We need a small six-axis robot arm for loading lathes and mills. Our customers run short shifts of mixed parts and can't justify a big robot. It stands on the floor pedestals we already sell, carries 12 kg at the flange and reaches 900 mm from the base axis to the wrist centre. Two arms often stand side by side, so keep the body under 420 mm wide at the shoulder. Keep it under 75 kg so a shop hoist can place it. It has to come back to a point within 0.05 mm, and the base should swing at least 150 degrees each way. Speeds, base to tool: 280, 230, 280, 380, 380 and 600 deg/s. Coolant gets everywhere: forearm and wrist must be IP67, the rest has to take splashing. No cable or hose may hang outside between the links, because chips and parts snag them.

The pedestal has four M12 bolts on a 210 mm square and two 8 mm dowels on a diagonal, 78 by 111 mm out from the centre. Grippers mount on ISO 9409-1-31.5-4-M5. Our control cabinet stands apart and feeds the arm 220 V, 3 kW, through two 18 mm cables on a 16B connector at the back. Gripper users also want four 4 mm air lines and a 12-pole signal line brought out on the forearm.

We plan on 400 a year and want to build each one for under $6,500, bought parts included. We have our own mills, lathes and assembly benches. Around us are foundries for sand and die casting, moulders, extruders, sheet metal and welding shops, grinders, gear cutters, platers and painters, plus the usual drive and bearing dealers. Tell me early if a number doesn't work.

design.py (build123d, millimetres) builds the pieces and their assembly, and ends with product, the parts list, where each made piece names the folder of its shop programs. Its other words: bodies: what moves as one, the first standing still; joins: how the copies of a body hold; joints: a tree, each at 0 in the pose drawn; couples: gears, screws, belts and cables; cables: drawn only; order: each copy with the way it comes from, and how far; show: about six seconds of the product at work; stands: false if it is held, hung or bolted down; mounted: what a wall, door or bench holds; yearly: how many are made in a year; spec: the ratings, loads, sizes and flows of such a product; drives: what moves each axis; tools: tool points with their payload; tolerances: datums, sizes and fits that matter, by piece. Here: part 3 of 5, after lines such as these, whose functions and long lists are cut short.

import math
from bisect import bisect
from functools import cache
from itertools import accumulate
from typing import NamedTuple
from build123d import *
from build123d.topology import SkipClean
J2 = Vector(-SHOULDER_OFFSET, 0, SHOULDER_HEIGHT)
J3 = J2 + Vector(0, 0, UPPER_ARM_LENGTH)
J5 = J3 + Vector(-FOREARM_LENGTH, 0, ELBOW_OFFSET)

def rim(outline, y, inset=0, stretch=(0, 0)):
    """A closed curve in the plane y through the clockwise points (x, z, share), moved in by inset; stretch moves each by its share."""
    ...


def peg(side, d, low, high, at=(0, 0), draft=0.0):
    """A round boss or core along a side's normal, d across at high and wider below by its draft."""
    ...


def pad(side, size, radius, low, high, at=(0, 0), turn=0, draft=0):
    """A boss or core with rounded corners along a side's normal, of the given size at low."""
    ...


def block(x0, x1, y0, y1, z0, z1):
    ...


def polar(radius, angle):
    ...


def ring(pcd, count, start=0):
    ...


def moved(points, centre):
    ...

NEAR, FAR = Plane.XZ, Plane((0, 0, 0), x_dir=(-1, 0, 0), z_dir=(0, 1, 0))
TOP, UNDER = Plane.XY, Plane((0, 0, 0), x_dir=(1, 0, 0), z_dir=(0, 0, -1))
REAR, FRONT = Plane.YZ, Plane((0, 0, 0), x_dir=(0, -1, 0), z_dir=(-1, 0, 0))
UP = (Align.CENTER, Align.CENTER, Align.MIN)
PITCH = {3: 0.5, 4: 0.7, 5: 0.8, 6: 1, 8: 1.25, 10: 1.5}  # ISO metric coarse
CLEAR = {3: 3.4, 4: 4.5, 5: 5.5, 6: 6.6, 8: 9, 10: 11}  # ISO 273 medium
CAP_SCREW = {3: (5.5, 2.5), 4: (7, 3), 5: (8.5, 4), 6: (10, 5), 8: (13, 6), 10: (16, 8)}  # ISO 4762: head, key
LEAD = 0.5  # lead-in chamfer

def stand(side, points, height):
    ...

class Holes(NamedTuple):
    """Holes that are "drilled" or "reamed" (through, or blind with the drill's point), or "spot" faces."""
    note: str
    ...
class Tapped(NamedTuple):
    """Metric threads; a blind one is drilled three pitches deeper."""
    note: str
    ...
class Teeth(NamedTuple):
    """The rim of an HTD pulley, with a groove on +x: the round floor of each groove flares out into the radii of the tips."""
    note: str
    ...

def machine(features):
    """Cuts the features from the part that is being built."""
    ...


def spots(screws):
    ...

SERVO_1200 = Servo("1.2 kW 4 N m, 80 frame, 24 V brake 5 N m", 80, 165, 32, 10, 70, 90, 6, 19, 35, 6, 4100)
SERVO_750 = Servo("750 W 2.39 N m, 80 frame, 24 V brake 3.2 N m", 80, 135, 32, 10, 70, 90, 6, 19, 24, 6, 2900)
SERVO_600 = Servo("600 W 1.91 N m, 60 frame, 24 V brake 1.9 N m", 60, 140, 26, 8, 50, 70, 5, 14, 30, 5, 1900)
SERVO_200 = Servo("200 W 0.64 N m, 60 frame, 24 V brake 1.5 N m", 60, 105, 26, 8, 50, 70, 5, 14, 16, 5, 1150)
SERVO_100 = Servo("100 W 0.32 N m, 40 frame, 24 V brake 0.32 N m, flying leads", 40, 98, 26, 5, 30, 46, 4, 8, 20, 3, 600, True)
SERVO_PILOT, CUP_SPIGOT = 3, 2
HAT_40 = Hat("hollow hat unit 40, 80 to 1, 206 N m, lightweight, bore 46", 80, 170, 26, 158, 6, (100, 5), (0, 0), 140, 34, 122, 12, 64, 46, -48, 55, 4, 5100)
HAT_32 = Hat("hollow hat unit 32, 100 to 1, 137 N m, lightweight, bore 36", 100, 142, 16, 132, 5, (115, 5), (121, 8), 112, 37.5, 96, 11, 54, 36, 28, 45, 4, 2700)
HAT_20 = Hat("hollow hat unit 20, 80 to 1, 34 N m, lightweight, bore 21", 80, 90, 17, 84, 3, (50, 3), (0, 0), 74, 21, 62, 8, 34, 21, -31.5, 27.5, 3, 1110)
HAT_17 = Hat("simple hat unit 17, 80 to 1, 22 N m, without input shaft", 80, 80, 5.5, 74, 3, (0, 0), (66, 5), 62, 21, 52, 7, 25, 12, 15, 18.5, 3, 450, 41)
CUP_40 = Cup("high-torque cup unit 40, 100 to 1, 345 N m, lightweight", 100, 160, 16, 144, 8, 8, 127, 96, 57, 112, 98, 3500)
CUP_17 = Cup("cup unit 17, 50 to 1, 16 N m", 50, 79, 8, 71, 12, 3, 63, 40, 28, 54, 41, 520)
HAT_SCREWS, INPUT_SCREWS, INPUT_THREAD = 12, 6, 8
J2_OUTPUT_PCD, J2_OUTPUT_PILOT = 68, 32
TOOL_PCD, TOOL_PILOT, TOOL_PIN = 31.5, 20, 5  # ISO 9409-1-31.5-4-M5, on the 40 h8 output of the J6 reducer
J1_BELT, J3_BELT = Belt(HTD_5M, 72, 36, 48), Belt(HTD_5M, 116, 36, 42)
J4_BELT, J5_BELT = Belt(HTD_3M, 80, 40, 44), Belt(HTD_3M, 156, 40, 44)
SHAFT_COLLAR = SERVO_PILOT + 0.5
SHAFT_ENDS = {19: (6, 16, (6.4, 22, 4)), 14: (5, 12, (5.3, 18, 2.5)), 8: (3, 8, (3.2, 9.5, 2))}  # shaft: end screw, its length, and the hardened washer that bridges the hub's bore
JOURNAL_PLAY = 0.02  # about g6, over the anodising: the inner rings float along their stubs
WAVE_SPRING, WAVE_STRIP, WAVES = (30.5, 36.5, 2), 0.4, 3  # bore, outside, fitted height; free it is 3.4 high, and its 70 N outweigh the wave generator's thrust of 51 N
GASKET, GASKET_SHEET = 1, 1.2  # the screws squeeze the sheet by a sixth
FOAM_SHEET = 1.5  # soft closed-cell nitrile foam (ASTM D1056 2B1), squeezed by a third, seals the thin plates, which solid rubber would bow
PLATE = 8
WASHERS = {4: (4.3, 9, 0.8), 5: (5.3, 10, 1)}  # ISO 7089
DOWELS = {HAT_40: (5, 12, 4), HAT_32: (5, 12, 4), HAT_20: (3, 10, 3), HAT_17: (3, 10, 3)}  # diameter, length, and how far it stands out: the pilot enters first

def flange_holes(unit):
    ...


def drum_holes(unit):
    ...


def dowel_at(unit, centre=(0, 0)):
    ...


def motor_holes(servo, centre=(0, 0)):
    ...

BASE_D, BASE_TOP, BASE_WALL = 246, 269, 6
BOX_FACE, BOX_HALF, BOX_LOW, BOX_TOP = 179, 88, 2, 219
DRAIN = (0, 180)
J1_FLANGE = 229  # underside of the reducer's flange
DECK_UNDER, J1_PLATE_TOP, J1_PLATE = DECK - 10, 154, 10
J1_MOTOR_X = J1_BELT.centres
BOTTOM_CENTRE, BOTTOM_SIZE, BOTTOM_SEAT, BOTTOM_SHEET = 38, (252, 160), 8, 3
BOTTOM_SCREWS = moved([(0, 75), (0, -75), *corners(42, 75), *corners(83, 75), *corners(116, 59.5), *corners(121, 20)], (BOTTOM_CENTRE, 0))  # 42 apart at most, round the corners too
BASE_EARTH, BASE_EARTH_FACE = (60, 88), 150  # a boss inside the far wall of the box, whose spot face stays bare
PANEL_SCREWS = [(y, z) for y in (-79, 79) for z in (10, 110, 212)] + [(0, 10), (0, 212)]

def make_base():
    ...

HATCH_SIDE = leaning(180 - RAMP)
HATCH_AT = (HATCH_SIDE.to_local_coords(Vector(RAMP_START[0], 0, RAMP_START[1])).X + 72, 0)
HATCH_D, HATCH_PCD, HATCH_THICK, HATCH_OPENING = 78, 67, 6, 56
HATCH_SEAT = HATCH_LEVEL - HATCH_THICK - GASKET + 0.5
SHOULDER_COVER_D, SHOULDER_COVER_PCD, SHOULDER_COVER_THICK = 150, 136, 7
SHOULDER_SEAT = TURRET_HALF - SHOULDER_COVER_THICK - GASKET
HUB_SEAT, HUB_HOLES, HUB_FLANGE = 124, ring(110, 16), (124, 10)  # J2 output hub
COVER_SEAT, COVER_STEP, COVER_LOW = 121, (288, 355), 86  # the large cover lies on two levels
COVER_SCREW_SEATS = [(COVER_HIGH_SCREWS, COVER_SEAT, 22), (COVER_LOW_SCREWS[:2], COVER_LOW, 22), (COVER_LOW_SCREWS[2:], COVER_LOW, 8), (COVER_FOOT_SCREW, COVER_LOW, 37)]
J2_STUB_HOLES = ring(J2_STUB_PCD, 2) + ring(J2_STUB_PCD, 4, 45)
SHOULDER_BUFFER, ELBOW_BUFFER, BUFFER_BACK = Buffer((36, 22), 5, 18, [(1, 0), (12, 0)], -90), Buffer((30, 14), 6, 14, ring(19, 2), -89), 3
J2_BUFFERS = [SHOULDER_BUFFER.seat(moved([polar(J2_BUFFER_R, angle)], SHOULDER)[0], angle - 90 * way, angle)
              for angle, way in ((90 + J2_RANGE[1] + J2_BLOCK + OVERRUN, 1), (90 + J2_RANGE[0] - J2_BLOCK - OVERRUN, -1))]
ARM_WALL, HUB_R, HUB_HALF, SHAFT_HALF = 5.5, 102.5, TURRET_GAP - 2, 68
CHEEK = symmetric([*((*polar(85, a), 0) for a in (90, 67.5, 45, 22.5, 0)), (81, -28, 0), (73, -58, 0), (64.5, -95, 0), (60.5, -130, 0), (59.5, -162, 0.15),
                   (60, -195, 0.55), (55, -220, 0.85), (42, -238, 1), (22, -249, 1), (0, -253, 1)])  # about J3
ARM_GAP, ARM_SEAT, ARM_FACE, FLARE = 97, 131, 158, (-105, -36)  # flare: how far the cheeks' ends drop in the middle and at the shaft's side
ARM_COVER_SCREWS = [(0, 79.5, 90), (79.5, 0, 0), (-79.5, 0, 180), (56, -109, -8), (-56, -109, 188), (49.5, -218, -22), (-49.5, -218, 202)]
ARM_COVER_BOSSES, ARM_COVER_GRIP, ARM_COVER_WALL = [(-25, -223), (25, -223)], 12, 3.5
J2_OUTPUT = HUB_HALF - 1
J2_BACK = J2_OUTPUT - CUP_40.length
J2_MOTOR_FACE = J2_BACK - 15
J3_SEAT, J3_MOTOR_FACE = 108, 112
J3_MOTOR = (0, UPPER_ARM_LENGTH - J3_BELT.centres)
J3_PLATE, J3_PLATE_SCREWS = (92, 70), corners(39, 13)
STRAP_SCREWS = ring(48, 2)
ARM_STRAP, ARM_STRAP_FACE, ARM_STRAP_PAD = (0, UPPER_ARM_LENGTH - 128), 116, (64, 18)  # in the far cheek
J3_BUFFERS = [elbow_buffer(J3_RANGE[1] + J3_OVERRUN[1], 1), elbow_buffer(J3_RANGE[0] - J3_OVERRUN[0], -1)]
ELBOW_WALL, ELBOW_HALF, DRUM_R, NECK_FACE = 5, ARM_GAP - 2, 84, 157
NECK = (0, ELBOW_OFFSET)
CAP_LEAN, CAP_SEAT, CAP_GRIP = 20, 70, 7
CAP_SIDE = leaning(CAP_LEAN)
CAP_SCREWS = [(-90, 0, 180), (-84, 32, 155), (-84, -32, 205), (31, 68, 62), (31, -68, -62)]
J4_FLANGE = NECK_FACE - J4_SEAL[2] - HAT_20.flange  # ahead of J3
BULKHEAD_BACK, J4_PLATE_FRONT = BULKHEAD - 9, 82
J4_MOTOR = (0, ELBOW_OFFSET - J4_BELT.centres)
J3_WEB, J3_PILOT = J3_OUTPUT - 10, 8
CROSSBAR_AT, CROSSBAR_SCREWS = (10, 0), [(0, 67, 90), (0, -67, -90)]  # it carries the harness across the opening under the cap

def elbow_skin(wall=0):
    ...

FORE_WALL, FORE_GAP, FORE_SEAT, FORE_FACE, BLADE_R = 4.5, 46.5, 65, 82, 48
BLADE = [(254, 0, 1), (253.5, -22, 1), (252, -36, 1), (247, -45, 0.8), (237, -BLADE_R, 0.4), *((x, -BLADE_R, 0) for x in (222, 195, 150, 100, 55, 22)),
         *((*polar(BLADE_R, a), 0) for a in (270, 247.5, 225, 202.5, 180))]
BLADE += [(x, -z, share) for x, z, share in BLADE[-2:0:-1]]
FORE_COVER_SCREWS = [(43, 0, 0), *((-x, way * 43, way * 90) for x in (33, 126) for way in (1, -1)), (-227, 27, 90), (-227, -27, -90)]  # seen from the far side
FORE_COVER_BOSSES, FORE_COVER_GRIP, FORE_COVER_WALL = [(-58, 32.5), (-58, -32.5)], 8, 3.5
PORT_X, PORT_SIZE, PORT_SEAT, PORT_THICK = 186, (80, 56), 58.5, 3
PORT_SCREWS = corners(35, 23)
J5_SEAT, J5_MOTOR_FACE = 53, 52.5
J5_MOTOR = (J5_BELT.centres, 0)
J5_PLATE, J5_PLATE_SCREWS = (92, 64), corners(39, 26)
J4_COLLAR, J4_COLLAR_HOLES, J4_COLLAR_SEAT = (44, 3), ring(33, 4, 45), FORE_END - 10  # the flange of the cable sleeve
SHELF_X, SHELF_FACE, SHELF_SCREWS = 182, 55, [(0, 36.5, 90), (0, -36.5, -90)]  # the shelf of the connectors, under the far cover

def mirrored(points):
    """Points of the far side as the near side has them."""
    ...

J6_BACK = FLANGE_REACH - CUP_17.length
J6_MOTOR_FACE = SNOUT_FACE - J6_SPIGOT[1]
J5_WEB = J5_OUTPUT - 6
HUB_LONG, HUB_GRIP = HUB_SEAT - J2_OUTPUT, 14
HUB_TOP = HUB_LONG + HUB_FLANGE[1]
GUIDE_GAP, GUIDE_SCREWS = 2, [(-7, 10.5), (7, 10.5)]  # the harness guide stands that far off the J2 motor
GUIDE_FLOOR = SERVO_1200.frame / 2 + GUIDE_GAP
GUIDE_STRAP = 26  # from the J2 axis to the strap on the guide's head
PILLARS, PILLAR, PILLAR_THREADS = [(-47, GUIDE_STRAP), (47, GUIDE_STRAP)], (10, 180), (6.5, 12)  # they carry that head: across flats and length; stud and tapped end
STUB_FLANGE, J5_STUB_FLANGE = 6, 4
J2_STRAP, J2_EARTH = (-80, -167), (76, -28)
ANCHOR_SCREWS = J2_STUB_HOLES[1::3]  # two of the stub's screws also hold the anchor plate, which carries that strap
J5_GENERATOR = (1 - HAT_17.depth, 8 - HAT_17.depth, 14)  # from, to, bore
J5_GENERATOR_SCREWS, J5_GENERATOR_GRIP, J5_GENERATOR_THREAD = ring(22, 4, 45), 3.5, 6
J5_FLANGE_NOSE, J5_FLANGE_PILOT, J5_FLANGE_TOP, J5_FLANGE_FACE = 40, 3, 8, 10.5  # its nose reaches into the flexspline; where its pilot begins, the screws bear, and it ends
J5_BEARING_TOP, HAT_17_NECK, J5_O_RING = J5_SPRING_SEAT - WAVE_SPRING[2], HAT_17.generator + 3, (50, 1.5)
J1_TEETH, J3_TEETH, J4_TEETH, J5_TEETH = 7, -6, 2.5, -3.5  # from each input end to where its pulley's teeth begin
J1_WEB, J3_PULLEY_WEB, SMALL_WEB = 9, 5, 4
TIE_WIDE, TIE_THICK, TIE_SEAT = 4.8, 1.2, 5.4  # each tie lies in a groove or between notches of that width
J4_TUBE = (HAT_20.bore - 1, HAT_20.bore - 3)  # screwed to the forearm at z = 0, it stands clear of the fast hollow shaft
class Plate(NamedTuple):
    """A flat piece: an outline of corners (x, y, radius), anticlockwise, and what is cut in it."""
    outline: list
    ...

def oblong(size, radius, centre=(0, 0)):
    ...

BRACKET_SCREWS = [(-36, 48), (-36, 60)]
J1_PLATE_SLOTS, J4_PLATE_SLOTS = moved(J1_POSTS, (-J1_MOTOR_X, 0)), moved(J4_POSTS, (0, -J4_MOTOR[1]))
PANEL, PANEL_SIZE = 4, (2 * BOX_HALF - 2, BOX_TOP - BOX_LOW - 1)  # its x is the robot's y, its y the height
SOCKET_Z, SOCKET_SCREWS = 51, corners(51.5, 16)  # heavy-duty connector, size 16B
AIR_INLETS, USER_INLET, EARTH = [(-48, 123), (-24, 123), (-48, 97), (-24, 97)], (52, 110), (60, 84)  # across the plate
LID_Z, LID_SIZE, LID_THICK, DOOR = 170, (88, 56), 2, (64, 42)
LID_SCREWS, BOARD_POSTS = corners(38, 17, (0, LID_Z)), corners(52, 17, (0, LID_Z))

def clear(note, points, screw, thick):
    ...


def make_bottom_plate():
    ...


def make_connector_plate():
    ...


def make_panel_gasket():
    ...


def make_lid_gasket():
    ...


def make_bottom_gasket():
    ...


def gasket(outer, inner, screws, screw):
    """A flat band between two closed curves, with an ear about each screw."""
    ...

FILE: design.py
def make_upper_arm_gasket():
    return gasket(*(FAR.to_local_coords(rim(CHEEK, 0, inset)) for inset in (0, ARM_WALL)), ARM_COVER_SCREWS, 4)


def make_forearm_gasket():
    return gasket(*(FAR.to_local_coords(rim(BLADE, 0, inset)) for inset in (0, FORE_WALL)), FORE_COVER_SCREWS, 3)


def make_cap_gasket():
    seat = CAP_SIDE.offset(CAP_SEAT + GASKET)
    curves = [seat.to_local_coords(elbow_skin(wall).intersect(seat).faces()[0].outer_wire()) for wall in (0, ELBOW_WALL)]
    return gasket(*curves, CAP_SCREWS, 4)


STRAP_SHEET, BRACKET_SHEET = 1.5, 3  # each is bent at a radius of its thickness
STRAP_WIDE, STRAP_END = 12, 30
FLAT_BUNDLE, FULL_BUNDLE = (25, 7.5), (22, 14.4)  # the lines, packed tight: those beyond the J3 motor, and all that cross J2
LINER, LINER_WIDE, LINER_SQUEEZE = 3, 14, (0.5, 0.75)  # a wrap of rubber; what the strap, down on its feet, takes off each wall at the sides, and above and below
BRACKET_TONGUE, BRACKET_TIE = (7.5, 32, 46), (26, 38)  # from the J1 axis, width, length; the width between its notches, and their place


def strap_room(bundle):
    return [size + 2 * (LINER - squeeze) for size, squeeze in zip(bundle, LINER_SQUEEZE)]


def bent(path, width, thick):
    """Strip, centred on y = 0, whose one face follows the corners (x, z) and whose metal lies to the left of them."""
    with BuildPart() as part:
        with BuildSketch(Plane.XZ) as shape:
            ways = [(Vector(b) - Vector(a)).normalized() for a, b in zip(path, path[1:])]
            lefts = [Vector(-w.Y, w.X) for w in ways]
            other = [Vector(p) + (u + v if u != v else u) * thick for p, u, v in zip(path, lefts[:1] + lefts, lefts + lefts[-1:])]
            Polygon(*path, *other[::-1], align=None)
            for p, q, u, v in zip(path[1:], other[1:], ways, ways[1:]):
                inner, outer = (q, p) if u.cross(v).Z > 0 else (p, q)
                fillet(shape.vertices().sort_by_distance(Vector(inner))[0], thick)
                fillet(shape.vertices().sort_by_distance(Vector(outer))[0], 2 * thick)
        extrude(amount=width / 2, both=True)
    return part.part


def harness_strap(bundle):
    wide, high = strap_room(bundle)
    half = wide / 2
    with BuildPart() as part:
        add(bent([(-STRAP_END, 0), (-half, 0), (-half, high), (half, high), (half, 0), (STRAP_END, 0)], STRAP_WIDE, STRAP_SHEET))
        machine([clear("screws", STRAP_SCREWS, 4, STRAP_SHEET)])
    return part.part


def make_harness_strap():
    return harness_strap(FLAT_BUNDLE)


def make_j2_harness_strap():
    return harness_strap(FULL_BUNDLE)


BRACKET_HOLES = [(y, J1_MOTOR_X + x) for x, y in BRACKET_SCREWS]  # its x is the robot's y, its y the robot's x, its z points down
BRACKET_FOOT = [(42, 0), (66, 0), (66, 45), (42, 45)]


def make_harness_bracket():
    near, width, length = BRACKET_TONGUE
    with BuildPart() as part:
        add(bent([(near, length), (near, 0), (BRACKET_FOOT[1][0], 0)], width, BRACKET_SHEET))
        with BuildSketch():
            Polygon(*BRACKET_FOOT, align=None)
        extrude(amount=BRACKET_SHEET)
        with Locations(*((near, way * width / 2, BRACKET_TIE[1]) for way in (1, -1))):
            Box(4 * BRACKET_SHEET, width - BRACKET_TIE[0], TIE_SEAT, mode=Mode.SUBTRACT)
        machine([clear("screws", BRACKET_HOLES, 4, BRACKET_SHEET)])
    return part.part


GUIDE_FOOT, GUIDE_NECK, GUIDE_HEAD, GUIDE_CORNER = (28, 16), 18, (108, 16), 5  # widths and heights; the J2 motor's own lines rise beside the neck
GUIDE_BED, GUIDE_TIE = (38, 10, 136), (32, 82)  # width, from and to along the motor; the width between its notches, and their place
GUIDE_EDGE = [(GUIDE_BED[0] / 2, GUIDE_BED[1]), (GUIDE_BED[0] / 2, GUIDE_TIE[1] - TIE_SEAT / 2), (GUIDE_TIE[0] / 2, GUIDE_TIE[1] - TIE_SEAT / 2),
              (GUIDE_TIE[0] / 2, GUIDE_TIE[1] + TIE_SEAT / 2), (GUIDE_BED[0] / 2, GUIDE_TIE[1] + TIE_SEAT / 2), (GUIDE_BED[0] / 2, GUIDE_BED[2] - 10), (GUIDE_NECK / 2, GUIDE_BED[2])]
GUIDE_HEAD_AT, GUIDE_FACE = (0, GUIDE_STRAP - GUIDE_FLOOR), PILLAR[1] + BRACKET_SHEET
GUIDE_HOLES = [Holes("foot", NEAR, GUIDE_SCREWS, CLEAR[4], 0, -BRACKET_SHEET), Holes("pillars", FAR, moved(PILLARS, (0, -GUIDE_FLOOR)), CLEAR[5], GUIDE_FACE, PILLAR[1]),
               Tapped("strap", FAR, moved(STRAP_SCREWS, GUIDE_HEAD_AT), 4, GUIDE_FACE, BRACKET_SHEET, False)]


def make_harness_guide():
    """A bed for the harness along the J2 motor, and a head for its strap behind the motor; y = 0 is the motor's face."""
    _, start, end = GUIDE_BED
    with BuildPart() as part:
        with BuildSketch():
            Polygon(*GUIDE_EDGE, *mirrored(GUIDE_EDGE)[::-1], align=None)
        extrude(amount=BRACKET_SHEET)
        add(Rot(0, 0, 90) * bent([(0, GUIDE_FOOT[1]), (0, 0), (start, 0)], GUIDE_FOOT[0], BRACKET_SHEET))
        add(Rot(0, 0, 90) * bent([(end, 0), (PILLAR[1], 0), (PILLAR[1], GUIDE_HEAD_AT[1])], GUIDE_NECK, BRACKET_SHEET))
        add(pad(FAR, GUIDE_HEAD, GUIDE_CORNER, PILLAR[1], GUIDE_FACE, GUIDE_HEAD_AT))
        machine(GUIDE_HOLES)
    return part.part

ANCHOR = Plate([(-73, 9, 5), (-91, 9, 5), *moved([(-31, 12, 10), (-31, -8, 4), (31, -8, 4)], J2_STRAP), (J2_STRAP[0] + 31, -53, 5), (-73, -20, 10)], BRACKET_SHEET, [
    clear("screws", ANCHOR_SCREWS, 5, BRACKET_SHEET), Tapped("strap", TOP, moved(STRAP_SCREWS, J2_STRAP), 4, BRACKET_SHEET, BRACKET_SHEET, False)])
CROSSBAR_EARTHS = [(0, 48), (0, -48)]
CROSSBAR = Plate(oblong((16, 144), 5), BRACKET_SHEET, [
    clear("screws", spots(CROSSBAR_SCREWS), 4, BRACKET_SHEET),
    Tapped("strap and earths", TOP, [(v, u) for u, v in STRAP_SCREWS] + CROSSBAR_EARTHS, 4, BRACKET_SHEET, BRACKET_SHEET, False)])
LINK_D, LINK_LONG, LINK_NUT, LINK_MIDDLE = 10, 40, (8, 6), -7  # five in-line connectors lie side by side on the shelf, seen from the far side
LINK_ROWS, SHELF_HALF, SHELF_EARTH = [LINK_D * k for k in range(-2, 3)], 2.5 * LINK_D, (-14, -33)
SHELF_TIES = [LINK_MIDDLE + way * (LINK_LONG / 2 - LINK_NUT[1] + TIE_WIDE / 2 + 0.1) for way in (1, -1)]  # over their back nuts, so that the shells lie caught between
SHELF = Plate([(16, SHELF_HALF, 2), (6, SHELF_HALF, 1), (6, 41.5, 3), (-6, 41.5, 3), (-6, SHELF_HALF, 1), (-30, SHELF_HALF, 2), (-30, -SHELF_HALF, 2),
               (-20, -SHELF_HALF, 1), (-20, -41.5, 3), (6, -41.5, 3), (6, -SHELF_HALF, 1), (16, -SHELF_HALF, 2)], BRACKET_SHEET, [
    clear("screws", spots(SHELF_SCREWS), 4, BRACKET_SHEET), Tapped("earth", TOP, [SHELF_EARTH], 4, BRACKET_SHEET, BRACKET_SHEET, False)])


def make_harness_anchor():
    return ANCHOR.make()


def make_harness_crossbar():
    return CROSSBAR.make()


def make_connector_shelf():
    return SHELF.make()


BOARD_Z, BOARD_POST, BOARD_THICK = 161, 20, 1.6
CELL_ROWS = (19, 0)  # two AA holders, behind the battery door
BATTERY_BOARD = Plate(oblong((114, 64), 3), BOARD_THICK, [
    Holes("posts", TOP, moved(BOARD_POSTS, (0, -BOARD_Z)), 3.2, BOARD_THICK, 0),
    Holes("pegs of the holders", TOP, [(-23.24 * way, row + 6 * way) for row in CELL_ROWS for way in (1, -1)], 2.64, BOARD_THICK, 0)])
BOARD_SOCKETS = [(x, -26) for x in (-12, -2, 8, 18, 28, 38)]


def make_battery_board():
    return BATTERY_BOARD.make()


# ================================================================ bought parts
def turned(profile):
    """Revolves the points (r, z) about z into the part that is being built."""
    revolve(Face(Wire.make_polygon([(r, 0, z) for r, z in profile])), Axis.Z)


def bored(points, d, top, floor):
    with Locations(*stand(TOP, points, min(top, floor))):
        Cylinder(d / 2, abs(top - floor), align=UP, mode=Mode.SUBTRACT)


def female(points, d, mouth, floor, pitch=0):
    return [{"male": False, "d": d, "pitch": pitch or PITCH[d], "from": [u, v, mouth], "to": [u, v, floor]} for u, v in points]


def male(d, pitch, length):
    return [{"male": True, "d": d, "pitch": pitch, "from": [0, 0, 0], "to": [0, 0, -length]}]


@cache
def make_cap_screw(d, length):
    head, key = CAP_SCREW[d]
    with BuildPart() as part:
        turned([(0, -length), (0.39 * d, -length), (d / 2, 0.12 * d - length), (d / 2, 0), (head / 2, 0), (head / 2, 0.9 * d), (head / 2 - 0.09 * d, d), (0, d)])
        with BuildSketch(Plane.XY.offset(d)):
            RegularPolygon(key / 2, 6, major_radius=False)
        extrude(amount=-0.55 * d, mode=Mode.SUBTRACT)
    return part.part


@cache
def make_button_screw(d, length):
    """ISO 7380."""
    head, high = 0.95 * d, 0.55 * d
    with BuildPart() as part:
        with BuildSketch(Plane.XZ):
            with BuildLine():
                Polyline((0.4 * d, high), (0, high), (0, -length), (0.39 * d, -length), (d / 2, 0.12 * d - length), (d / 2, 0), (head, 0), (head, 0.15 * high))
                RadiusArc((head, 0.15 * high), (0.4 * d, high), -1.1 * d)
            make_face()
        revolve(axis=Axis.Z)
        with BuildSketch(Plane.XY.offset(high)):
            RegularPolygon(CAP_SCREW[d - 1][1] / 2, 6, major_radius=False)
        extrude(amount=-0.35 * d, mode=Mode.SUBTRACT)
    return part.part


@cache
def make_set_screw(d, length):
    with BuildPart() as part:
        turned([(0, -length), (0.35 * d, -length), (d / 2, 0.15 * d - length), (d / 2, 0), (0, 0)])
        with BuildSketch():
            RegularPolygon(d / 4, 6, major_radius=False)
        extrude(amount=-d / 2, mode=Mode.SUBTRACT)
    return part.part


def make_ring(bore, outside, width):
    with BuildPart() as part:
        turned([(bore / 2, 0), (outside / 2, 0), (outside / 2, width), (bore / 2, width)])
    return part.part


def make_bearing_ring(size, outer):
    bore, outside, width = size
    depth = 0.33 * (outside - bore)
    with BuildPart() as part:
        add(make_ring(bore + depth + 0.2, outside, width) if outer else make_ring(bore, bore + depth, width))
        chamfer(part.edges().filter_by(GeomType.CIRCLE).group_by(SortBy.RADIUS)[-outer], 0.3)
        with Locations((0, 0, width / 2)):
            Torus((bore + outside) / 4, (outside - bore) / 7 + (0 if outer else 0.02), mode=Mode.ADD if outer else Mode.SUBTRACT)
    return part.part


def make_lip_seal(size):
    """The air side is z = 0."""
    r, out, width = size[0] / 2, size[1] / 2, size[2]
    k = min(width / 8, 1)  # the narrowest have a finer section
    with BuildPart() as part:
        turned([(r + k, 0), (out, 0), (out, width - 0.6 * k), (out - 0.4 * k, width), (out - 1.8 * k, width), (out - 1.8 * k, 2 * k), (r + 3 * k, 2 * k), (r + 3 * k, width - k), (r + k, width - k),
                (r - JOURNAL_PLAY, width - 2.5 * k), (r + k, width - 5 * k)])
    return part.part


def make_wave_spring():
    bore, outside, high = WAVE_SPRING
    swing = (high - WAVE_STRIP) / 2
    rims = [Edge.make_spline([Vector(*polar(d / 2, a), swing + (swing + 0.1) * math.cos(math.radians(WAVES * a))) for a in range(0, 360, 10)], periodic=True, parameters=list(range(37))) for d in (bore, outside)]
    with BuildPart() as part:
        add(Solid.extrude(Face.make_surface_from_curves(*rims), (0, 0, WAVE_STRIP)))
    return part.part


def make_o_ring(size):
    with BuildPart() as part:
        Torus(sum(size) / 2, size[1] / 2)
    return part.part


def plug_mouth(servo, which, axial=False):
    """Where the power (-1) or encoder (1) cable enters its plug, or the outlet of flying leads."""
    if servo.leads:
        return Vector(which * 2.1, servo.frame / 2 + 2, servo.tail - servo.length)
    x = which * 0.2 * servo.frame
    return Vector(x, 0.25 * servo.frame, 2 - servo.length) if axial else Vector(x, 0.4 * servo.frame, 1 + servo.tail / 2 - servo.length)


@cache
def make_servo_case(servo):
    f, step = servo.frame, servo.tail - servo.length
    with BuildPart() as part:
        with BuildSketch() as frame:
            Rectangle(f, f)
            chamfer(frame.vertices(), 0.06 * f)
        extrude(amount=step)
        with Locations(*stand(TOP, [polar(servo.pcd / 2 + 5, 45 + 90 * k) for k in range(4)], step)):  # reliefs for the screw heads
            Cylinder(CAP_SCREW[servo.screw][0] / 2 + 5.5, -step - servo.flange, align=UP, mode=Mode.SUBTRACT)
        with BuildSketch(Plane.XY.offset(step)):  # encoder cap
            Circle(0.42 * f)
            with Locations((0, 0.58 * f)):
                Rectangle(f, f, mode=Mode.SUBTRACT)
        extrude(amount=-servo.tail)
        if servo.leads:
            add(block(-0.15 * f, 0.15 * f, 0, f / 2 + 4.5, step - servo.tail / 2, step))
        else:
            with Locations(*((which * 0.2 * f, 0.24 * f, 2 - servo.length) for which in (-1, 1))):  # keyed plugs
                Box(0.24 * f, 0.32 * f, servo.tail - 2, align=UP)
        Cylinder(servo.pilot / 2, SERVO_PILOT, align=UP)
        bored(motor_holes(servo), CLEAR[servo.screw], 0, -servo.flange)
        bored([(0, 0)], servo.shaft + 4.2, SERVO_PILOT, -30.2)
    return part.part


def shaft_screw(servo):
    return SHAFT_ENDS[servo.shaft][0]


@cache
def make_servo_shaft(servo):
    """With its key towards +x."""
    r, collar = servo.shaft / 2, SHAFT_COLLAR
    with BuildPart() as part:
        turned([(0, -30), (r + 2, -30), (r + 2, collar), (r, collar), (r, servo.reach - 0.5), (r - 0.5, servo.reach), (0, servo.reach)])
        with Locations((r - 0.1 * servo.key, 0, collar + 1)):
            Box(servo.key, servo.key, servo.reach - collar - 3, align=UP)
        bored([(0, 0)], shaft_screw(servo), servo.reach, servo.reach - 2.5 * shaft_screw(servo))
    return part.part


def keyed_bore(servo, low, high):
    bored([(0, 0)], servo.shaft + 0.02, high, low)
    with Locations((servo.shaft / 2 - 0.1 * servo.key + 0.1, 0, low)):
        Box(servo.key, servo.key + 0.02, high - low, align=UP, mode=Mode.SUBTRACT)


def make_motor_pulley(belt, servo, middle):
    """Flanged, and bored, keyed and counterbored to order; z = 0 is the motor's face, the belt runs at middle, and a groove and the key lie towards +x."""
    tooth, hub, seat = belt.tooth, servo.shaft - 1, servo.reach + 1
    r, first, last = belt.radius(belt.driver) - tooth.land, middle - tooth.face / 2, middle + tooth.face / 2
    with BuildPart() as part:
        add(Teeth("teeth", TOP, tooth, belt.driver, last, first).wheel())
        turned([(0, SHAFT_COLLAR), (hub, SHAFT_COLLAR), (hub, first - tooth.rim), (r + 2, first - tooth.rim), (r + 2, first), (0, first)])
        turned([(0, last), (r + 2, last), (r + 2, last + tooth.rim), (0, last + tooth.rim)])
        keyed_bore(servo, SHAFT_COLLAR, seat)
        bored([(0, 0)], SHAFT_ENDS[servo.shaft][2][1] + 1, last + tooth.rim, seat)
    return part.part


def belt_point(belt, s, h):
    """The point s along the loop, clockwise from the top of the motor's pulley, and h outside the pitch line."""
    r1, r2, c = belt.radius(belt.driver), belt.radius(belt.driven), belt.centres
    a = math.asin((r1 - r2) / c)
    run = c * math.cos(a)
    if s < run:
        return (r1 + h) * math.sin(a) + s * math.cos(a), (r1 + h) * math.cos(a) - s * math.sin(a)
    if (s := s - run) < r2 * (math.pi - 2 * a):
        t = math.pi / 2 - a - s / r2
        return c + (r2 + h) * math.cos(t), (r2 + h) * math.sin(t)
    if (s := s - r2 * (math.pi - 2 * a)) < run:
        return c + (r2 + h) * math.sin(a) - s * math.cos(a), -(r2 + h) * math.cos(a) - s * math.sin(a)
    t = a - math.pi / 2 - (s - run) / r1
    return (r1 + h) * math.cos(t), (r1 + h) * math.sin(t)


def make_belt(belt):
    """The motor's pulley turns about the origin, the reducer's about a point on +x."""
    tooth, c = belt.tooth, belt.centres
    half = [(u, -tooth.land - depth) for u, depth in tooth.outline]
    inside = [belt_point(belt, (k + 0.5) * tooth.pitch + u, h) for k in range(belt.teeth) for u, h in [(-u, h) for u, h in half[::-1]] + half]
    r1, r2 = belt.radius(belt.driver) + tooth.back, belt.radius(belt.driven) + tooth.back
    a = math.asin((r1 - r2) / c)
    one, two = (r1 * math.sin(a), r1 * math.cos(a)), (c + r2 * math.sin(a), r2 * math.cos(a))
    with BuildPart() as part:
        with BuildLine() as back:
            Line(one, two)
            ThreePointArc(two, (c + r2, 0), (two[0], -two[1]))
            Line((two[0], -two[1]), (one[0], -one[1]))
            ThreePointArc((one[0], -one[1]), (-r1, 0), one)
        extrude(Face(back.wire(), [Wire.make_polygon([(x, y, 0) for x, y in inside])]), amount=tooth.width, dir=(0, 0, 1))
    return part.part


def hat_neck(unit):
    return HAT_17_NECK / 2 if unit.generator else unit.bore / 2 + 2.9


def make_hat_flange(unit):
    """Flexspline and the outer ring of the crossed roller bearing."""
    neck, top = hat_neck(unit), unit.flange + unit.lid[1]
    inner, (pilot, drop) = unit.drum / 2 - 8, unit.pilot
    skirt = [(unit.drum / 2 + 0.3, 0), (unit.drum / 2 + 0.3, -drop), (pilot / 2 - 0.5, -drop), (pilot / 2, 0.5 - drop), (pilot / 2, 0)] if drop else []
    lid = [] if unit.generator else [(unit.lid[0] / 2, unit.flange), (unit.lid[0] / 2, top - 0.5), (unit.lid[0] / 2 - 0.5, top)]
    with BuildPart() as part:
        turned([(neck, 2.3), (inner + 0.3, 2.3), (inner + 0.3, 0), *skirt, (unit.od / 2, 0), (unit.od / 2, unit.flange), *lid, (neck, top)])
        bored(flange_holes(unit), CLEAR[unit.screw], unit.flange, 0)
        if lid and unit.end > 0:
            bored([(0, 0)], unit.shaft + 0.8, top, unit.end - 10.4)
    return part.part


def make_hat_drum(unit):
    """Circular spline and the inner ring of the bearing."""
    neck, r, inner, (dowel, _, proud) = hat_neck(unit), unit.drum / 2, unit.drum / 2 - 8, DOWELS[unit]
    with BuildPart() as part:
        turned([(neck, -unit.depth), (r - 0.5, -unit.depth), (r, 0.5 - unit.depth), (r, -0.3), (inner, -0.3), (inner, 2), (neck, 2)])
        bored(drum_holes(unit), unit.screw, unit.thread - unit.depth, -unit.depth)
        with BuildSketch(Plane.XY.offset(-unit.depth)):  # a radial slot: the dowel clocks the drum, and leaves the centring to the pilot
            with Locations(dowel_at(unit)):
                SlotCenterToCenter(1, dowel + 0.03)
        extrude(amount=proud + 1, mode=Mode.SUBTRACT)
    return part.part


def make_hat_generator(unit):
    low, top, bore = J5_GENERATOR
    with BuildPart() as part:
        turned([(bore / 2, low), (unit.generator / 2, low), (unit.generator / 2, top), (bore / 2, top)])
        bored(J5_GENERATOR_SCREWS, CLEAR[3], top, low)
        bored(J5_GENERATOR_SCREWS, 6.5, top - J5_GENERATOR_GRIP, low)
    return part.part


def make_dowel(unit):
    d, length, _ = DOWELS[unit]
    with BuildPart() as part:
        Cylinder(d / 2, length, align=UP)
        chamfer(part.edges().filter_by(GeomType.CIRCLE), 0.1 * d)
    return part.part


def make_hat_shaft(unit):
    """The hollow input shaft, which carries the wave generator."""
    way, r = math.copysign(1, unit.end), unit.bore / 2
    other = 1 - unit.depth if way > 0 else unit.flange + unit.lid[1] - 1
    with BuildPart() as part:
        turned([(r, other), (r + 2.5, other), (r + 2.5, unit.end - 10 * way), (unit.shaft / 2, unit.end - 10 * way), (unit.shaft / 2, unit.end), (r, unit.end)])
        bored(ring(unit.input_pcd, INPUT_SCREWS), unit.input_screw, unit.end, unit.end - INPUT_THREAD * way)
    return part.part


def cup_floor(unit):
    return round(0.6 * unit.length)


def make_cup_housing(unit):
    """Circular spline and the outer ring of the crossed roller bearing."""
    nose, room, floor = unit.length - 3, unit.generator / 2 + 1.6, cup_floor(unit)
    with BuildPart() as part:
        turned([(room, -CUP_SPIGOT), (unit.spigot / 2, -CUP_SPIGOT), (unit.spigot / 2, 0), (unit.od / 2, 0), (unit.od / 2, unit.flange - 0.5), (unit.od / 2 - 0.5, unit.flange),
                (unit.nose / 2, unit.flange), (unit.nose / 2, nose - 1), (unit.nose / 2 - 1, nose), (unit.output / 2 + 0.3, nose), (unit.output / 2 + 0.3, floor + 2.3), (room, floor + 2.3)])
        bored(ring(unit.pcd, unit.screws, 180 / unit.screws), CLEAR[unit.screw], unit.flange, 0)
        bored(ring(0.43 * (unit.nose + unit.output) + 8, 12), 0.07 * unit.nose, nose, nose - 1.5)  # sunk screws of the bearing
        if unit is CUP_17:  # zero mark, in line with the tool's pin
            add(block(-0.5, 0.5, unit.output / 2, unit.output / 2 + 3.5, nose - 0.5, nose), mode=Mode.SUBTRACT)
    return part.part


def make_cup_output(unit):
    """Flexspline cup and output flange."""
    r, cup, floor = unit.output / 2, unit.generator / 2 + 0.3, cup_floor(unit)
    hole = J2_OUTPUT_PILOT / 2 if unit is CUP_40 else 5
    with BuildPart() as part:
        turned([(cup, 1), (cup + 1, 1), (cup + 1, floor + 2), (r, floor + 2), (r, unit.length - LEAD), (r - LEAD, unit.length), (hole, unit.length), (hole, floor), (cup, floor)])
        if unit is CUP_40:
            bored(ring(J2_OUTPUT_PCD, 8), 10, unit.length, unit.length - 18)
        else:
            bored([(0, 0)], TOOL_PILOT, unit.length, unit.length - 4)
            bored(ring(TOOL_PCD, 4, 45), 5, unit.length, unit.length - 8)
            bored([(0, TOOL_PCD / 2)], TOOL_PIN, unit.length, unit.length - 6)
            add(block(-0.5, 0.5, r - 0.5, r, unit.length - 3, unit.length), mode=Mode.SUBTRACT)  # zero mark
    return part.part


def make_wave_generator(unit, servo):
    """z = 0 is the motor's face: it seats on the shaft's collar and stands 1 past its end."""
    low, top, r = SHAFT_COLLAR, servo.reach + 1, unit.generator / 2
    cam = top - round(0.16 * unit.generator)
    with BuildPart() as part:
        turned([(0, low), (servo.shaft, low), (servo.shaft, cam), (r, cam), (r, top), (0, top)])
        keyed_bore(servo, low, top)
    return part.part


def make_buffer(buffer):
    with BuildPart() as part:
        add(pad(TOP, buffer.size, buffer.radius, 0, buffer.high))
        fillet(part.faces().sort_by(Axis.Z)[-1].edges(), 1)
        bored(buffer.screws, CLEAR[4], BUFFER_BACK, 0)
        bored(buffer.screws, 7.5, buffer.high, BUFFER_BACK)
    return part.part


def make_fitting(thread, inside, flats, hexagon, collar, high, bore):
    """A panel fitting or socket; z = 0 bears on the plate."""
    with BuildPart() as part:
        with BuildSketch():
            RegularPolygon(flats / 2, 6, major_radius=False)
        extrude(amount=hexagon)
        turned([(0, -inside), (thread / 2, -inside), (thread / 2, hexagon), (0.4 * collar, hexagon), (0.4 * collar, (hexagon + high) / 2), (collar / 2, (hexagon + high) / 2), (collar / 2, high), (0, high)])
        bored([(0, 0)], bore, high, -inside if bore < 5 else hexagon)
    return part.part


SOCKET_BODY, SOCKET_HIGH, SOCKET_INSIDE, HOOD_END, GLAND_END, GLAND_Y = (93, 40), 28, 18, 104, 128, 22  # heights above the plate


def make_main_socket():
    with BuildPart() as part:
        add(pad(TOP, (113, 43), 4, 0, 4))
        add(pad(TOP, SOCKET_BODY, 5, 4, SOCKET_HIGH))
        add(pad(TOP, (77, 34), 3, -SOCKET_INSIDE, SOCKET_HIGH + 12))  # the contact insert
        bored(SOCKET_SCREWS, CLEAR[4], 4, 0)
    return part.part


def make_main_plug():
    with BuildPart() as part:
        add(pad(TOP, (SOCKET_BODY[0], 43), 5, SOCKET_HIGH, HOOD_END))
        chamfer(part.faces().sort_by(Axis.Z)[-1].edges(), 1.5)
        add(pad(TOP, (77, 34), 3, SOCKET_HIGH, SOCKET_HIGH + 12), mode=Mode.SUBTRACT)
        bored([(-GLAND_Y, 0), (GLAND_Y, 0)], 25, HOOD_END, HOOD_END - 9)
    return part.part


def make_socket_lever():
    end = SOCKET_BODY[0] / 2
    with BuildPart() as part:
        add([pad(side, (34, 34), 6, 21.5, 28, (way * (end - 10), 30)) for side, way in ((NEAR, 1), (FAR, -1))])
        add([peg(side, 8, SOCKET_BODY[1] / 2, 22, (way * (end - 16), 20)) for side, way in ((NEAR, 1), (FAR, -1))])
        add(pad(REAR, (56, 20), 3, end + 0.5, end + 8, (0, 34)))
    return part.part


def make_plug_gland():
    long = GLAND_END - HOOD_END
    with BuildPart() as part:
        turned([(0, -8), (12.5, -8), (12.5, 0), (14, 0), (14, long - 3), (11, long), (0, long)])
        with BuildSketch(Plane.XY.offset(11)):
            RegularPolygon(14.5, 6, major_radius=False)
        extrude(amount=7)
    return part.part


def make_board_post():
    with BuildPart() as part:
        with BuildSketch():
            RegularPolygon(2.75, 6, major_radius=False)
        extrude(amount=BOARD_POST)
        bored([(0, 0)], 3, BOARD_POST, 0)
    return part.part


def make_guide_pillar():
    (flats, long), (stud, tapped) = PILLAR, PILLAR_THREADS
    with BuildPart() as part:
        with BuildSketch():
            RegularPolygon(flats / 2, 6, major_radius=False, rotation=30)
        extrude(amount=long)
        add(peg(TOP, 5, -stud, 0))
        bored([(0, 0)], 5, long, long - tapped)
    return part.part


TOOTHED_WASHER, SPRING_WASHER = (4.3, 8, 0.5), (4.1, 7.6, 0.9)  # DIN 6798 A and DIN 127 B, M4, pressed flat
LUG_PALM, LUG_TUBE, LUG_END = 1.6, 4.2, 14


def make_earth_lug():
    """The wire leaves along +x."""
    with BuildPart() as part:
        Cylinder(4, LUG_PALM, align=UP)
        add(block(0, LUG_END - 6, -LUG_TUBE / 2 + 0.3, LUG_TUBE / 2 - 0.3, 0, LUG_PALM))
        add(peg(REAR, LUG_TUBE, LUG_END - 7, LUG_END, (0, LUG_TUBE / 2 + 0.1)))
        bored([(0, 0)], 4.3, LUG_PALM, 0)
    return part.part


def make_earth_nut():
    with BuildPart() as part:
        with BuildSketch():
            RegularPolygon(3.5, 6, major_radius=False)
            Circle(2, mode=Mode.SUBTRACT)
        extrude(amount=3.2)
    return part.part


def make_cable_tie(inside, head):
    """Drawn closed round the face inside, with its head at that point."""
    with BuildPart() as part:
        with BuildSketch() as loop:
            add(inside)
            offset(amount=TIE_THICK)
            with Locations(head):
                Rectangle(6, 6)
            add(inside, mode=Mode.SUBTRACT)
        extrude(loop.sketch, amount=TIE_WIDE)
    return part.part


def tied(half):
    """What a tie encloses, from the corners of its right half, bottom to top."""
    return Face(Wire.make_polygon([*half, *((-x, y) for x, y in half[::-1])]))


def make_bracket_tie():
    """Round the harness and the bracket's tongue, in its notches."""
    near, neck, (wide, high) = BRACKET_TONGUE[0], BRACKET_TIE[0] / 2, FULL_BUNDLE
    return make_cable_tie(tied([(wide / 2 - 1, near - high), (wide / 2, near - high + 1), (neck, near - 2), (neck, near + BRACKET_SHEET)]), (0, near + BRACKET_SHEET + 3))


def make_guide_tie():
    """Round the harness and its guide, in the notches."""
    neck, top = GUIDE_TIE[0] / 2, BRACKET_SHEET + FLAT_BUNDLE[1]
    return make_cable_tie(tied([(neck, 0), (neck, top - 1.5), (neck - 1.5, top)]), (neck + 3, top - 4))


def make_sleeve_tie():
    """Round the harness and the tongue of the J4 sleeve, in its groove."""
    r = J4_TUBE[0] / 2
    inside = Face(Wire([Edge.make_three_point_arc((-r, 0), (0, -r), (r, 0)), *Wire.make_polygon([(r, 0), (5.8, 5.8), (-5.8, 5.8), (-r, 0)], close=False).edges()]))
    return make_cable_tie(inside, (0, -r - 3))


def make_shelf_tie():
    """Round the connectors and their shelf."""
    u, v, r = LINK_ROWS[-1], BRACKET_SHEET + LINK_D / 2, LINK_NUT[0] / 2
    corner = r * math.tan(math.radians(22.5))
    return make_cable_tie(tied([(SHELF_HALF, 0), (SHELF_HALF, BRACKET_SHEET), (u + r, v), (u + r, v + corner), (u + corner, v + r)]), (0, v + r + 3))


def make_motor_tie():
    """Round the J6 motor and its two leads."""
    flat, corner = SERVO_100.frame / 2, 0.44 * SERVO_100.frame
    return make_cable_tie(tied([(corner, -flat), (flat, -corner), (flat, corner), (corner, flat), (3, flat + 4)]), (flat + 3, 0))


def make_strap_liner(bundle):
    """Drawn as it is wrapped round the harness, before the strap squeezes it."""
    with BuildPart() as part:
        with BuildSketch(Plane.XZ):
            with Locations((0, strap_room(bundle)[1] / 2)):
                RectangleRounded(*(size + 2 * LINER for size in bundle), LINER + 1)
                RectangleRounded(*bundle, 1, mode=Mode.SUBTRACT)
        extrude(amount=LINER_WIDE / 2, both=True)
    return part.part


def make_line_connector():
    """Plug and socket, mated and locked."""
    with BuildPart() as part:
        Cylinder(LINK_NUT[0] / 2, LINK_LONG)
        chamfer(part.edges().filter_by(GeomType.CIRCLE), 0.5)
        Cylinder(LINK_D / 2, LINK_LONG - 2 * LINK_NUT[1])
    return part.part


def make_sealing_cap(d, high):
    with BuildPart() as part:
        Cylinder(d / 2, high, align=UP)
    return part.part


# ================================================================ where everything stands
def on(origin, side, height, at=(0, 0), turn=0, flip=False):
    """A place on a side of the link with that origin; its z points out, or in if flipped."""
    return Pos(origin) * side.location * Pos(*at, height) * Rot(0, 0, turn) * Rot(180 * flip, 0, 0)


def around(place, points, height=0, flip=False):
    return [place * Pos(u, v, height) * Rot(180 * flip, 0, 0) for u, v in points]


HOME = Vector(0, 0, 0)
J1_UNIT, J3_UNIT = on(HOME, TOP, J1_FLANGE), on(J3, NEAR, J3_SEAT)
J4_UNIT, J5_UNIT = on(J3, FRONT, J4_FLANGE, NECK), on(J5, NEAR, J5_SEAT)
J2_UNIT, J6_UNIT = on(J2, NEAR, J2_BACK), on(J5, FRONT, J6_BACK)
J1_SERVO, J2_SERVO = on(HOME, TOP, J1_PLATE_TOP - J1_PLATE, (J1_MOTOR_X, 0)), on(J2, NEAR, J2_MOTOR_FACE)
J3_SERVO, J4_SERVO = on(J2, NEAR, J3_MOTOR_FACE, J3_MOTOR), on(J3, FRONT, J4_PLATE_FRONT - PLATE, J4_MOTOR)
J5_SERVO, J6_SERVO = on(J5, NEAR, J5_MOTOR_FACE, J5_MOTOR), on(J5, FRONT, J6_MOTOR_FACE)
CASES = {"J1": J1_SERVO * Rot(0, 0, -90), "J2": J2_SERVO, "J3": J3_SERVO * Rot(0, 0, 180),  # turned so that the plugs face their cables
         "J4": J4_SERVO * Rot(0, 0, -90), "J5": J5_SERVO * Rot(0, 0, 90), "J6": J6_SERVO * Rot(0, 0, 90)}
SERVOS = {"J1": SERVO_750, "J2": SERVO_1200, "J3": SERVO_600, "J4": SERVO_200, "J5": SERVO_200, "J6": SERVO_100}


class Stage(NamedTuple):
    """The places of a belt stage, each wheel turned to mesh with the belt."""
    belt: Location
    shaft: Location
    middle: float  # of the belt, above the motor's face
    input: Location
    driven: Location


def stage(belt, motor, way, unit, unit_place, first):
    tooth, end = belt.tooth, Pos(0, 0, unit.end) * Rot(180 * (unit.end < 0), 0, 0)
    middle = (motor.inverse() * unit_place * end * Pos(0, 0, first + tooth.face / 2)).position.Z
    line = motor * Rot(0, 0, way)
    x, y = belt_point(belt, (belt.teeth - 0.5) * tooth.pitch, 0)
    shaft = line * Rot(0, 0, math.degrees(math.atan2(y, x)))
    meshed = line * Pos(*belt_point(belt, (round(belt.centres / tooth.pitch) + 2.5) * tooth.pitch, 0))
    x, y, _ = (unit_place.inverse() * meshed).position
    turned_input = unit_place * Rot(0, 0, math.degrees(math.atan2(y, x)))
    return Stage(line * Pos(0, 0, middle - tooth.width / 2), shaft, middle, turned_input, turned_input * end)


J1_STAGE = stage(J1_BELT, J1_SERVO, 180, HAT_40, J1_UNIT, J1_TEETH)
J3_STAGE = stage(J3_BELT, J3_SERVO, 90, HAT_32, J3_UNIT, J3_TEETH)
J4_STAGE = stage(J4_BELT, J4_SERVO, 90, HAT_20, J4_UNIT, J4_TEETH)
J5_STAGE = stage(J5_BELT, J5_SERVO, 180, HAT_17, J5_UNIT, J5_TEETH)
J2_HUB_PLACE, J2_STUB_PLACE = on(J2, NEAR, J2_OUTPUT), on(J2, FAR, COVER_SEAT)
J3_STUB_PLACE, J5_STUB_PLACE = on(J3, FAR, J3_SEAT), on(J5, FAR, J5_SEAT)
CROSSBAR_PLACE, SHELF_PLACE = on(J3, CAP_SIDE, CAP_SEAT, CROSSBAR_AT), on(J5, FAR, SHELF_FACE, (-SHELF_X, 0))
GUIDE_PLACE, ANCHOR_PLACE = Pos(J2 + Vector(0, -J2_MOTOR_FACE, GUIDE_FLOOR)), J2_STUB_PLACE * Pos(0, 0, STUB_FLANGE)
J2_STRAPS = [ANCHOR_PLACE * Pos(*J2_STRAP, BRACKET_SHEET), on(GUIDE_PLACE.position, FAR, GUIDE_FACE, GUIDE_HEAD_AT)]
STRAPS = [on(J2, FAR, ARM_STRAP_FACE, ARM_STRAP), CROSSBAR_PLACE * Pos(0, 0, BRACKET_SHEET) * Rot(0, 0, 90)]
LINKS = [SHELF_PLACE * Pos(LINK_MIDDLE, row, BRACKET_SHEET + LINK_D / 2) * Rot(0, 90, 0) for row in LINK_ROWS]
BRACKET_PLACE = Plane((0, 0, J1_PLATE_TOP - J1_PLATE), x_dir=(0, 1, 0), z_dir=(0, 0, -1)).location
PANEL_PLACE, PORT_PLACE = on(HOME, REAR, BOX_FACE), on(J5, TOP, PORT_SEAT, (PORT_X, 0))
SOCKET_PLACE, BOARD_PLACE = PANEL_PLACE * Pos(0, SOCKET_Z, PANEL), PANEL_PLACE * Pos(0, BOARD_Z, -BOARD_POST - BOARD_THICK)
EARTH_LEVELS = list(accumulate((0, TOOTHED_WASHER[2], LUG_PALM, SPRING_WASHER[2])))
EARTHS = [[place * Pos(0, 0, high) for high in EARTH_LEVELS] for place in (  # toothed washer, lug, lock washer, and nut or screw head
    PANEL_PLACE * Pos(*EARTH, 0) * Rot(180, 0, 0) * Rot(0, 0, 90), J2_STUB_PLACE * Pos(*J2_EARTH, STUB_FLANGE) * Rot(0, 0, -90),
    *(CROSSBAR_PLACE * Pos(*at, BRACKET_SHEET) * Rot(0, 0, turn) for at, turn in zip(CROSSBAR_EARTHS, (180, 0))), SHELF_PLACE * Pos(*SHELF_EARTH, BRACKET_SHEET) * Rot(0, 0, 180),
    on(HOME, REAR, BASE_EARTH_FACE, BASE_EARTH, -90))]
J1_SLEEVE_PLACE, J4_SLEEVE_PLACE = J1_UNIT * Pos(0, 0, HAT_40.flange + HAT_40.lid[1]), on(J5, FRONT, -J4_COLLAR_SEAT)
SQUEEZED, FOAM_SQUEEZED = (Pos(0, 0, (GASKET - sheet) / 2) for sheet in (GASKET_SHEET, FOAM_SHEET))  # a gasket, from the seat under it
BOTTOM_FACE = BOTTOM_SEAT - GASKET - BOTTOM_SHEET
SHOULDER_COVER_PLACE, HATCH_PLACE = on(J2, NEAR, SHOULDER_SEAT + GASKET), on(HOME, HATCH_SIDE, HATCH_SEAT + GASKET, HATCH_AT)
ARM_SIDES, FORE_SIDES = [Pos(J3), Pos(J3) * Rot(0, 0, 180)], [Pos(J5), Pos(J5) * Rot(180, 0, 0)]  # far, near
SHOULDER_BUFFERS, ELBOW_BUFFERS = [seat.location for seat in J2_BUFFERS], [Pos(J2) * seat.location for seat in J3_BUFFERS]


def dowel(unit, place):
    _, length, proud = DOWELS[unit]
    return place * Pos(*dowel_at(unit), proud - length - unit.depth) * make_dowel(unit)


def buffer_screws(buffer, places):
    return [screw for place in places for screw in around(place, buffer.screws, BUFFER_BACK)]


def shaft_washer(joint):
    servo = SERVOS[joint]
    return CASES[joint] * Pos(0, 0, servo.reach + 1) * make_ring(*SHAFT_ENDS[servo.shaft][2])


def shaft_end(joint):
    servo = SERVOS[joint]
    d, length, washer = SHAFT_ENDS[servo.shaft]
    return d, length, f"{joint} motor", [CASES[joint] * Pos(0, 0, servo.reach + 1 + washer[2])]


def motor_screws(servo, place):
    return around(place, motor_holes(servo), -servo.flange, True)


def pulley_screws(unit, place, web):
    return around(place, ring(unit.input_pcd, INPUT_SCREWS), web)

# The screws are class 12.9 and go in with thread lock, which also seals the holes that run through; so do the fittings and the drain plug.
# The reducers' grease, and the flange sealant on their seats and on those of hub, stubs and motor flanges, are not drawn
SCREWS = {  # name: thread, length, body, places
    "J1 flange screw": (6, 40, "turret", around(J1_UNIT, flange_holes(HAT_40), 0, True)),
    "J1 drum screw": (6, 20, "base", around(on(HOME, UNDER, -DECK_UNDER), drum_holes(HAT_40))),
    "J1 pulley screw": (4, 16, "J1 input", pulley_screws(HAT_40, J1_STAGE.driven, J1_WEB)),
    "J1 motor screw": (6, 20, "base", motor_screws(SERVO_750, J1_SERVO)),
    "J1 plate screw": (5, 20, "base", around(J1_SERVO, J1_PLATE_SLOTS, -WASHERS[5][2], True)),
    "Bracket screw, thread lock": (4, 10, "base", around(BRACKET_PLACE, BRACKET_HOLES, BRACKET_SHEET)),
    "J2 flange screw": (8, 45, "upper arm", around(J2_UNIT, ring(CUP_40.pcd, CUP_40.screws, 22.5), CUP_40.flange)),
    "J2 motor screw": (6, 20, "upper arm", motor_screws(SERVO_1200, J2_SERVO)),
    "J2 output screw": (10, 30, "turret", around(J2_HUB_PLACE, ring(J2_OUTPUT_PCD, 8), HUB_GRIP)),
    "J2 hub screw": (6, 20, "turret", around(J2_HUB_PLACE, HUB_HOLES, HUB_TOP)),
    "J2 stub screw": (5, 16, "turret", around(J2_STUB_PLACE, [hole for hole in J2_STUB_HOLES if hole not in ANCHOR_SCREWS], STUB_FLANGE)),
    "J2 anchor screw": (5, 20, "turret", around(ANCHOR_PLACE, ANCHOR_SCREWS, BRACKET_SHEET)),
    "J2 buffer screw, thread lock": (4, 12, "turret", buffer_screws(SHOULDER_BUFFER, SHOULDER_BUFFERS)),
    "Turret strap screw, thread lock": (4, 8, "turret", around(J2_STRAPS[0], STRAP_SCREWS, STRAP_SHEET)),
    "Guide screw, thread lock": (4, 10, "upper arm", around(J2_SERVO, moved(GUIDE_SCREWS, (0, GUIDE_FLOOR)), -BRACKET_SHEET, True)),
    "Pillar screw, thread lock": (5, 12, "upper arm", around(J2_SERVO, PILLARS, -GUIDE_FACE, True)),
    "Guide strap screw, thread lock": (4, 8, "upper arm", around(J2_STRAPS[1], STRAP_SCREWS, STRAP_SHEET)),
    "J3 flange screw": (5, 25, "upper arm", around(J3_UNIT, flange_holes(HAT_32), HAT_32.flange)),
    "J3 drum screw": (5, 20, "elbow", around(on(J3, FAR, -J3_WEB), drum_holes(HAT_32))),
    "J3 pulley screw": (4, 12, "J3 input", pulley_screws(HAT_32, J3_STAGE.driven, J3_PULLEY_WEB)),
    "J3 motor screw": (5, 16, "upper arm", motor_screws(SERVO_600, J3_SERVO)),
    "J3 plate screw": (5, 16, "upper arm", around(J3_SERVO, J3_PLATE_SCREWS, PLATE + WASHERS[5][2])),
    "J3 stub screw": (5, 16, "upper arm", around(J3_STUB_PLACE, ring(HAT_32.pcd, 6), STUB_FLANGE)),
    "J3 buffer screw, thread lock": (4, 12, "upper arm", buffer_screws(ELBOW_BUFFER, ELBOW_BUFFERS)),
    "Arm strap screw, thread lock": (4, 8, "upper arm", around(STRAPS[0], STRAP_SCREWS, STRAP_SHEET)),
    "Crossbar screw, thread lock": (4, 10, "elbow", around(CROSSBAR_PLACE, spots(CROSSBAR_SCREWS), BRACKET_SHEET)),
    "Elbow strap screw, thread lock": (4, 8, "elbow", around(STRAPS[1], STRAP_SCREWS, STRAP_SHEET)),
    "J4 sleeve screw": (3, 10, "forearm", around(J4_SLEEVE_PLACE, J4_COLLAR_HOLES, -J4_COLLAR[1], True)),
    "J4 flange screw": (3, 25, "forearm", around(J4_UNIT, flange_holes(HAT_20), 0, True)),
    "J4 drum screw": (3, 16, "elbow", around(on(J3, REAR, -BULKHEAD_BACK, NECK), drum_holes(HAT_20))),
    "J4 pulley screw": (3, 10, "J4 input", pulley_screws(HAT_20, J4_STAGE.driven, SMALL_WEB)),
    "J4 motor screw": (5, 16, "elbow", motor_screws(SERVO_200, J4_SERVO)),
    "J4 plate screw": (4, 16, "elbow", around(J4_SERVO, J4_PLATE_SLOTS, -WASHERS[4][2], True)),
    "J5 flange screw": (3, 14, "forearm", around(J5_UNIT, flange_holes(HAT_17), J5_FLANGE_TOP)),
    "J5 generator screw": (3, 8, "J5 input", around(J5_STAGE.input, J5_GENERATOR_SCREWS, J5_GENERATOR[1] - J5_GENERATOR_GRIP, True)),
    "J5 drum screw": (3, 12, "wrist", around(on(J5, FAR, -J5_WEB), drum_holes(HAT_17))),
    "J5 pulley screw": (3, 10, "J5 input", pulley_screws(HAT_17, J5_STAGE.driven, SMALL_WEB)),
    "J5 motor screw": (5, 16, "forearm", motor_screws(SERVO_200, J5_SERVO)),
    "J5 plate screw": (4, 16, "forearm", around(J5_SERVO, J5_PLATE_SCREWS, PLATE + WASHERS[4][2])),
    "J5 stub screw": (3, 10, "forearm", around(J5_STUB_PLACE, ring(HAT_17.pcd, 4, 45), J5_STUB_FLANGE)),
    "Shelf screw, thread lock": (4, 10, "forearm", around(SHELF_PLACE, spots(SHELF_SCREWS), BRACKET_SHEET)),
    "J6 flange screw": (3, 20, "wrist", around(J6_UNIT, ring(CUP_17.pcd, CUP_17.screws, 15), CUP_17.flange)),
    "J6 motor screw": (4, 12, "wrist", motor_screws(SERVO_100, J6_SERVO)),
    **{f"{joint} shaft screw, thread lock": shaft_end(joint) for joint in SERVOS},
    "Bottom screw": (4, 12, "base", around(on(HOME, UNDER, -BOTTOM_FACE), BOTTOM_SCREWS)),
    "Panel screw": (4, 12, "base", around(PANEL_PLACE, PANEL_SCREWS, PANEL)),
    "Socket screw": (4, 8, "base", around(SOCKET_PLACE, SOCKET_SCREWS, 4)),
    "Earth screw": (4, 12, "base", around(PANEL_PLACE, [EARTH], PANEL)),
    "Base earth screw": (4, 10, "base", [EARTHS[5][3]]),
    "Turret earth screw": (4, 8, "turret", [EARTHS[1][3]]),
    "Elbow earth screw": (4, 8, "elbow", [EARTHS[2][3], EARTHS[3][3]]),
    "Forearm earth screw": (4, 8, "forearm", [EARTHS[4][3]]),
    "Lid screw": (3, 8, "base", around(PANEL_PLACE, LID_SCREWS, PANEL + GASKET + LID_THICK)),
    "Post screw": (3, 8, "base", around(PANEL_PLACE, BOARD_POSTS, PANEL)),
    "Board screw": (3, 8, "base", around(PANEL_PLACE, BOARD_POSTS, -BOARD_POST - BOARD_THICK, True)),
    "Port screw": (3, 8, "forearm", around(PORT_PLACE, PORT_SCREWS, PORT_THICK)),
    "Shoulder cover screw": (4, 10, "turret", around(SHOULDER_COVER_PLACE, ring(SHOULDER_COVER_PCD, 4), SHOULDER_COVER_THICK - 4)),
    "Hatch cover screw, thread lock": (4, 10, "turret", around(HATCH_PLACE, ring(HATCH_PCD, 4, 45), HATCH_THICK - 4)),
    "Turret cover screw": (4, 30, "turret", [p for screws, seat, grip in COVER_SCREW_SEATS[:2] for p in stand(FAR, spots(screws), seat + grip)]),
    "Short turret cover screw": (4, 16, "turret", [p for screws, seat, grip in COVER_SCREW_SEATS[2:3] for p in stand(FAR, spots(screws), seat + grip)]),
    "Long turret cover screw": (4, 45, "turret", [p for screws, seat, grip in COVER_SCREW_SEATS[3:] for p in stand(FAR, spots(screws), seat + grip)]),
    "Arm cover screw": (4, 20, "upper arm", [side * p for side in ARM_SIDES for p in stand(FAR, spots(ARM_COVER_SCREWS), ARM_SEAT + GASKET + ARM_COVER_GRIP)]),
    "Elbow cover screw": (4, 16, "elbow", around(on(J3, CAP_SIDE, CAP_SEAT + GASKET + CAP_GRIP), spots(CAP_SCREWS))),
    "Forearm cover screw": (3, 16, "forearm", [side * p for side in FORE_SIDES for p in stand(FAR, spots(FORE_COVER_SCREWS), FORE_SEAT + GASKET + FORE_COVER_GRIP)]),
}
BUTTON_HEADS = ("Bottom screw",)  # they stay clear of the floor


def screws(name):
    d, length, _, places = SCREWS[name]
    return [place * (make_button_screw if name in BUTTON_HEADS else make_cap_screw)(d, length) for place in places]


def washers(name):
    """Under screws that stand in slots."""
    d, _, _, places = SCREWS[name]
    return [place * Pos(0, 0, -WASHERS[d][2]) * make_ring(*WASHERS[d]) for place in places]


def copies(places, piece):
    return [place * piece for place in places]


INLET_INSIDE, PORT_INSIDE = 14, 9  # how far fittings and sockets reach behind the face of their plate

if __name__ == "__main__":
    assembly = Compound(children=[
        Pos(HOME) * make_base(),  # Base-1
        on(HOME, TOP, BOTTOM_FACE) * make_bottom_plate(),  # Bottom plate-1
        on(HOME, TOP, BOTTOM_SEAT - GASKET) * SQUEEZED * make_bottom_gasket(),  # Bottom gasket-1
        on(HOME, NEAR, BASE_D / 2 - 1, DRAIN) * make_set_screw(6, 6),  # Drain plug-1
        PANEL_PLACE * Pos(0, 0, -GASKET) * FOAM_SQUEEZED * make_panel_gasket(),  # Panel gasket-1
        PANEL_PLACE * make_connector_plate(),  # Connector plate-1
        PANEL_PLACE * Pos(0, 0, PANEL) * FOAM_SQUEEZED * make_lid_gasket(),  # Lid gasket-1
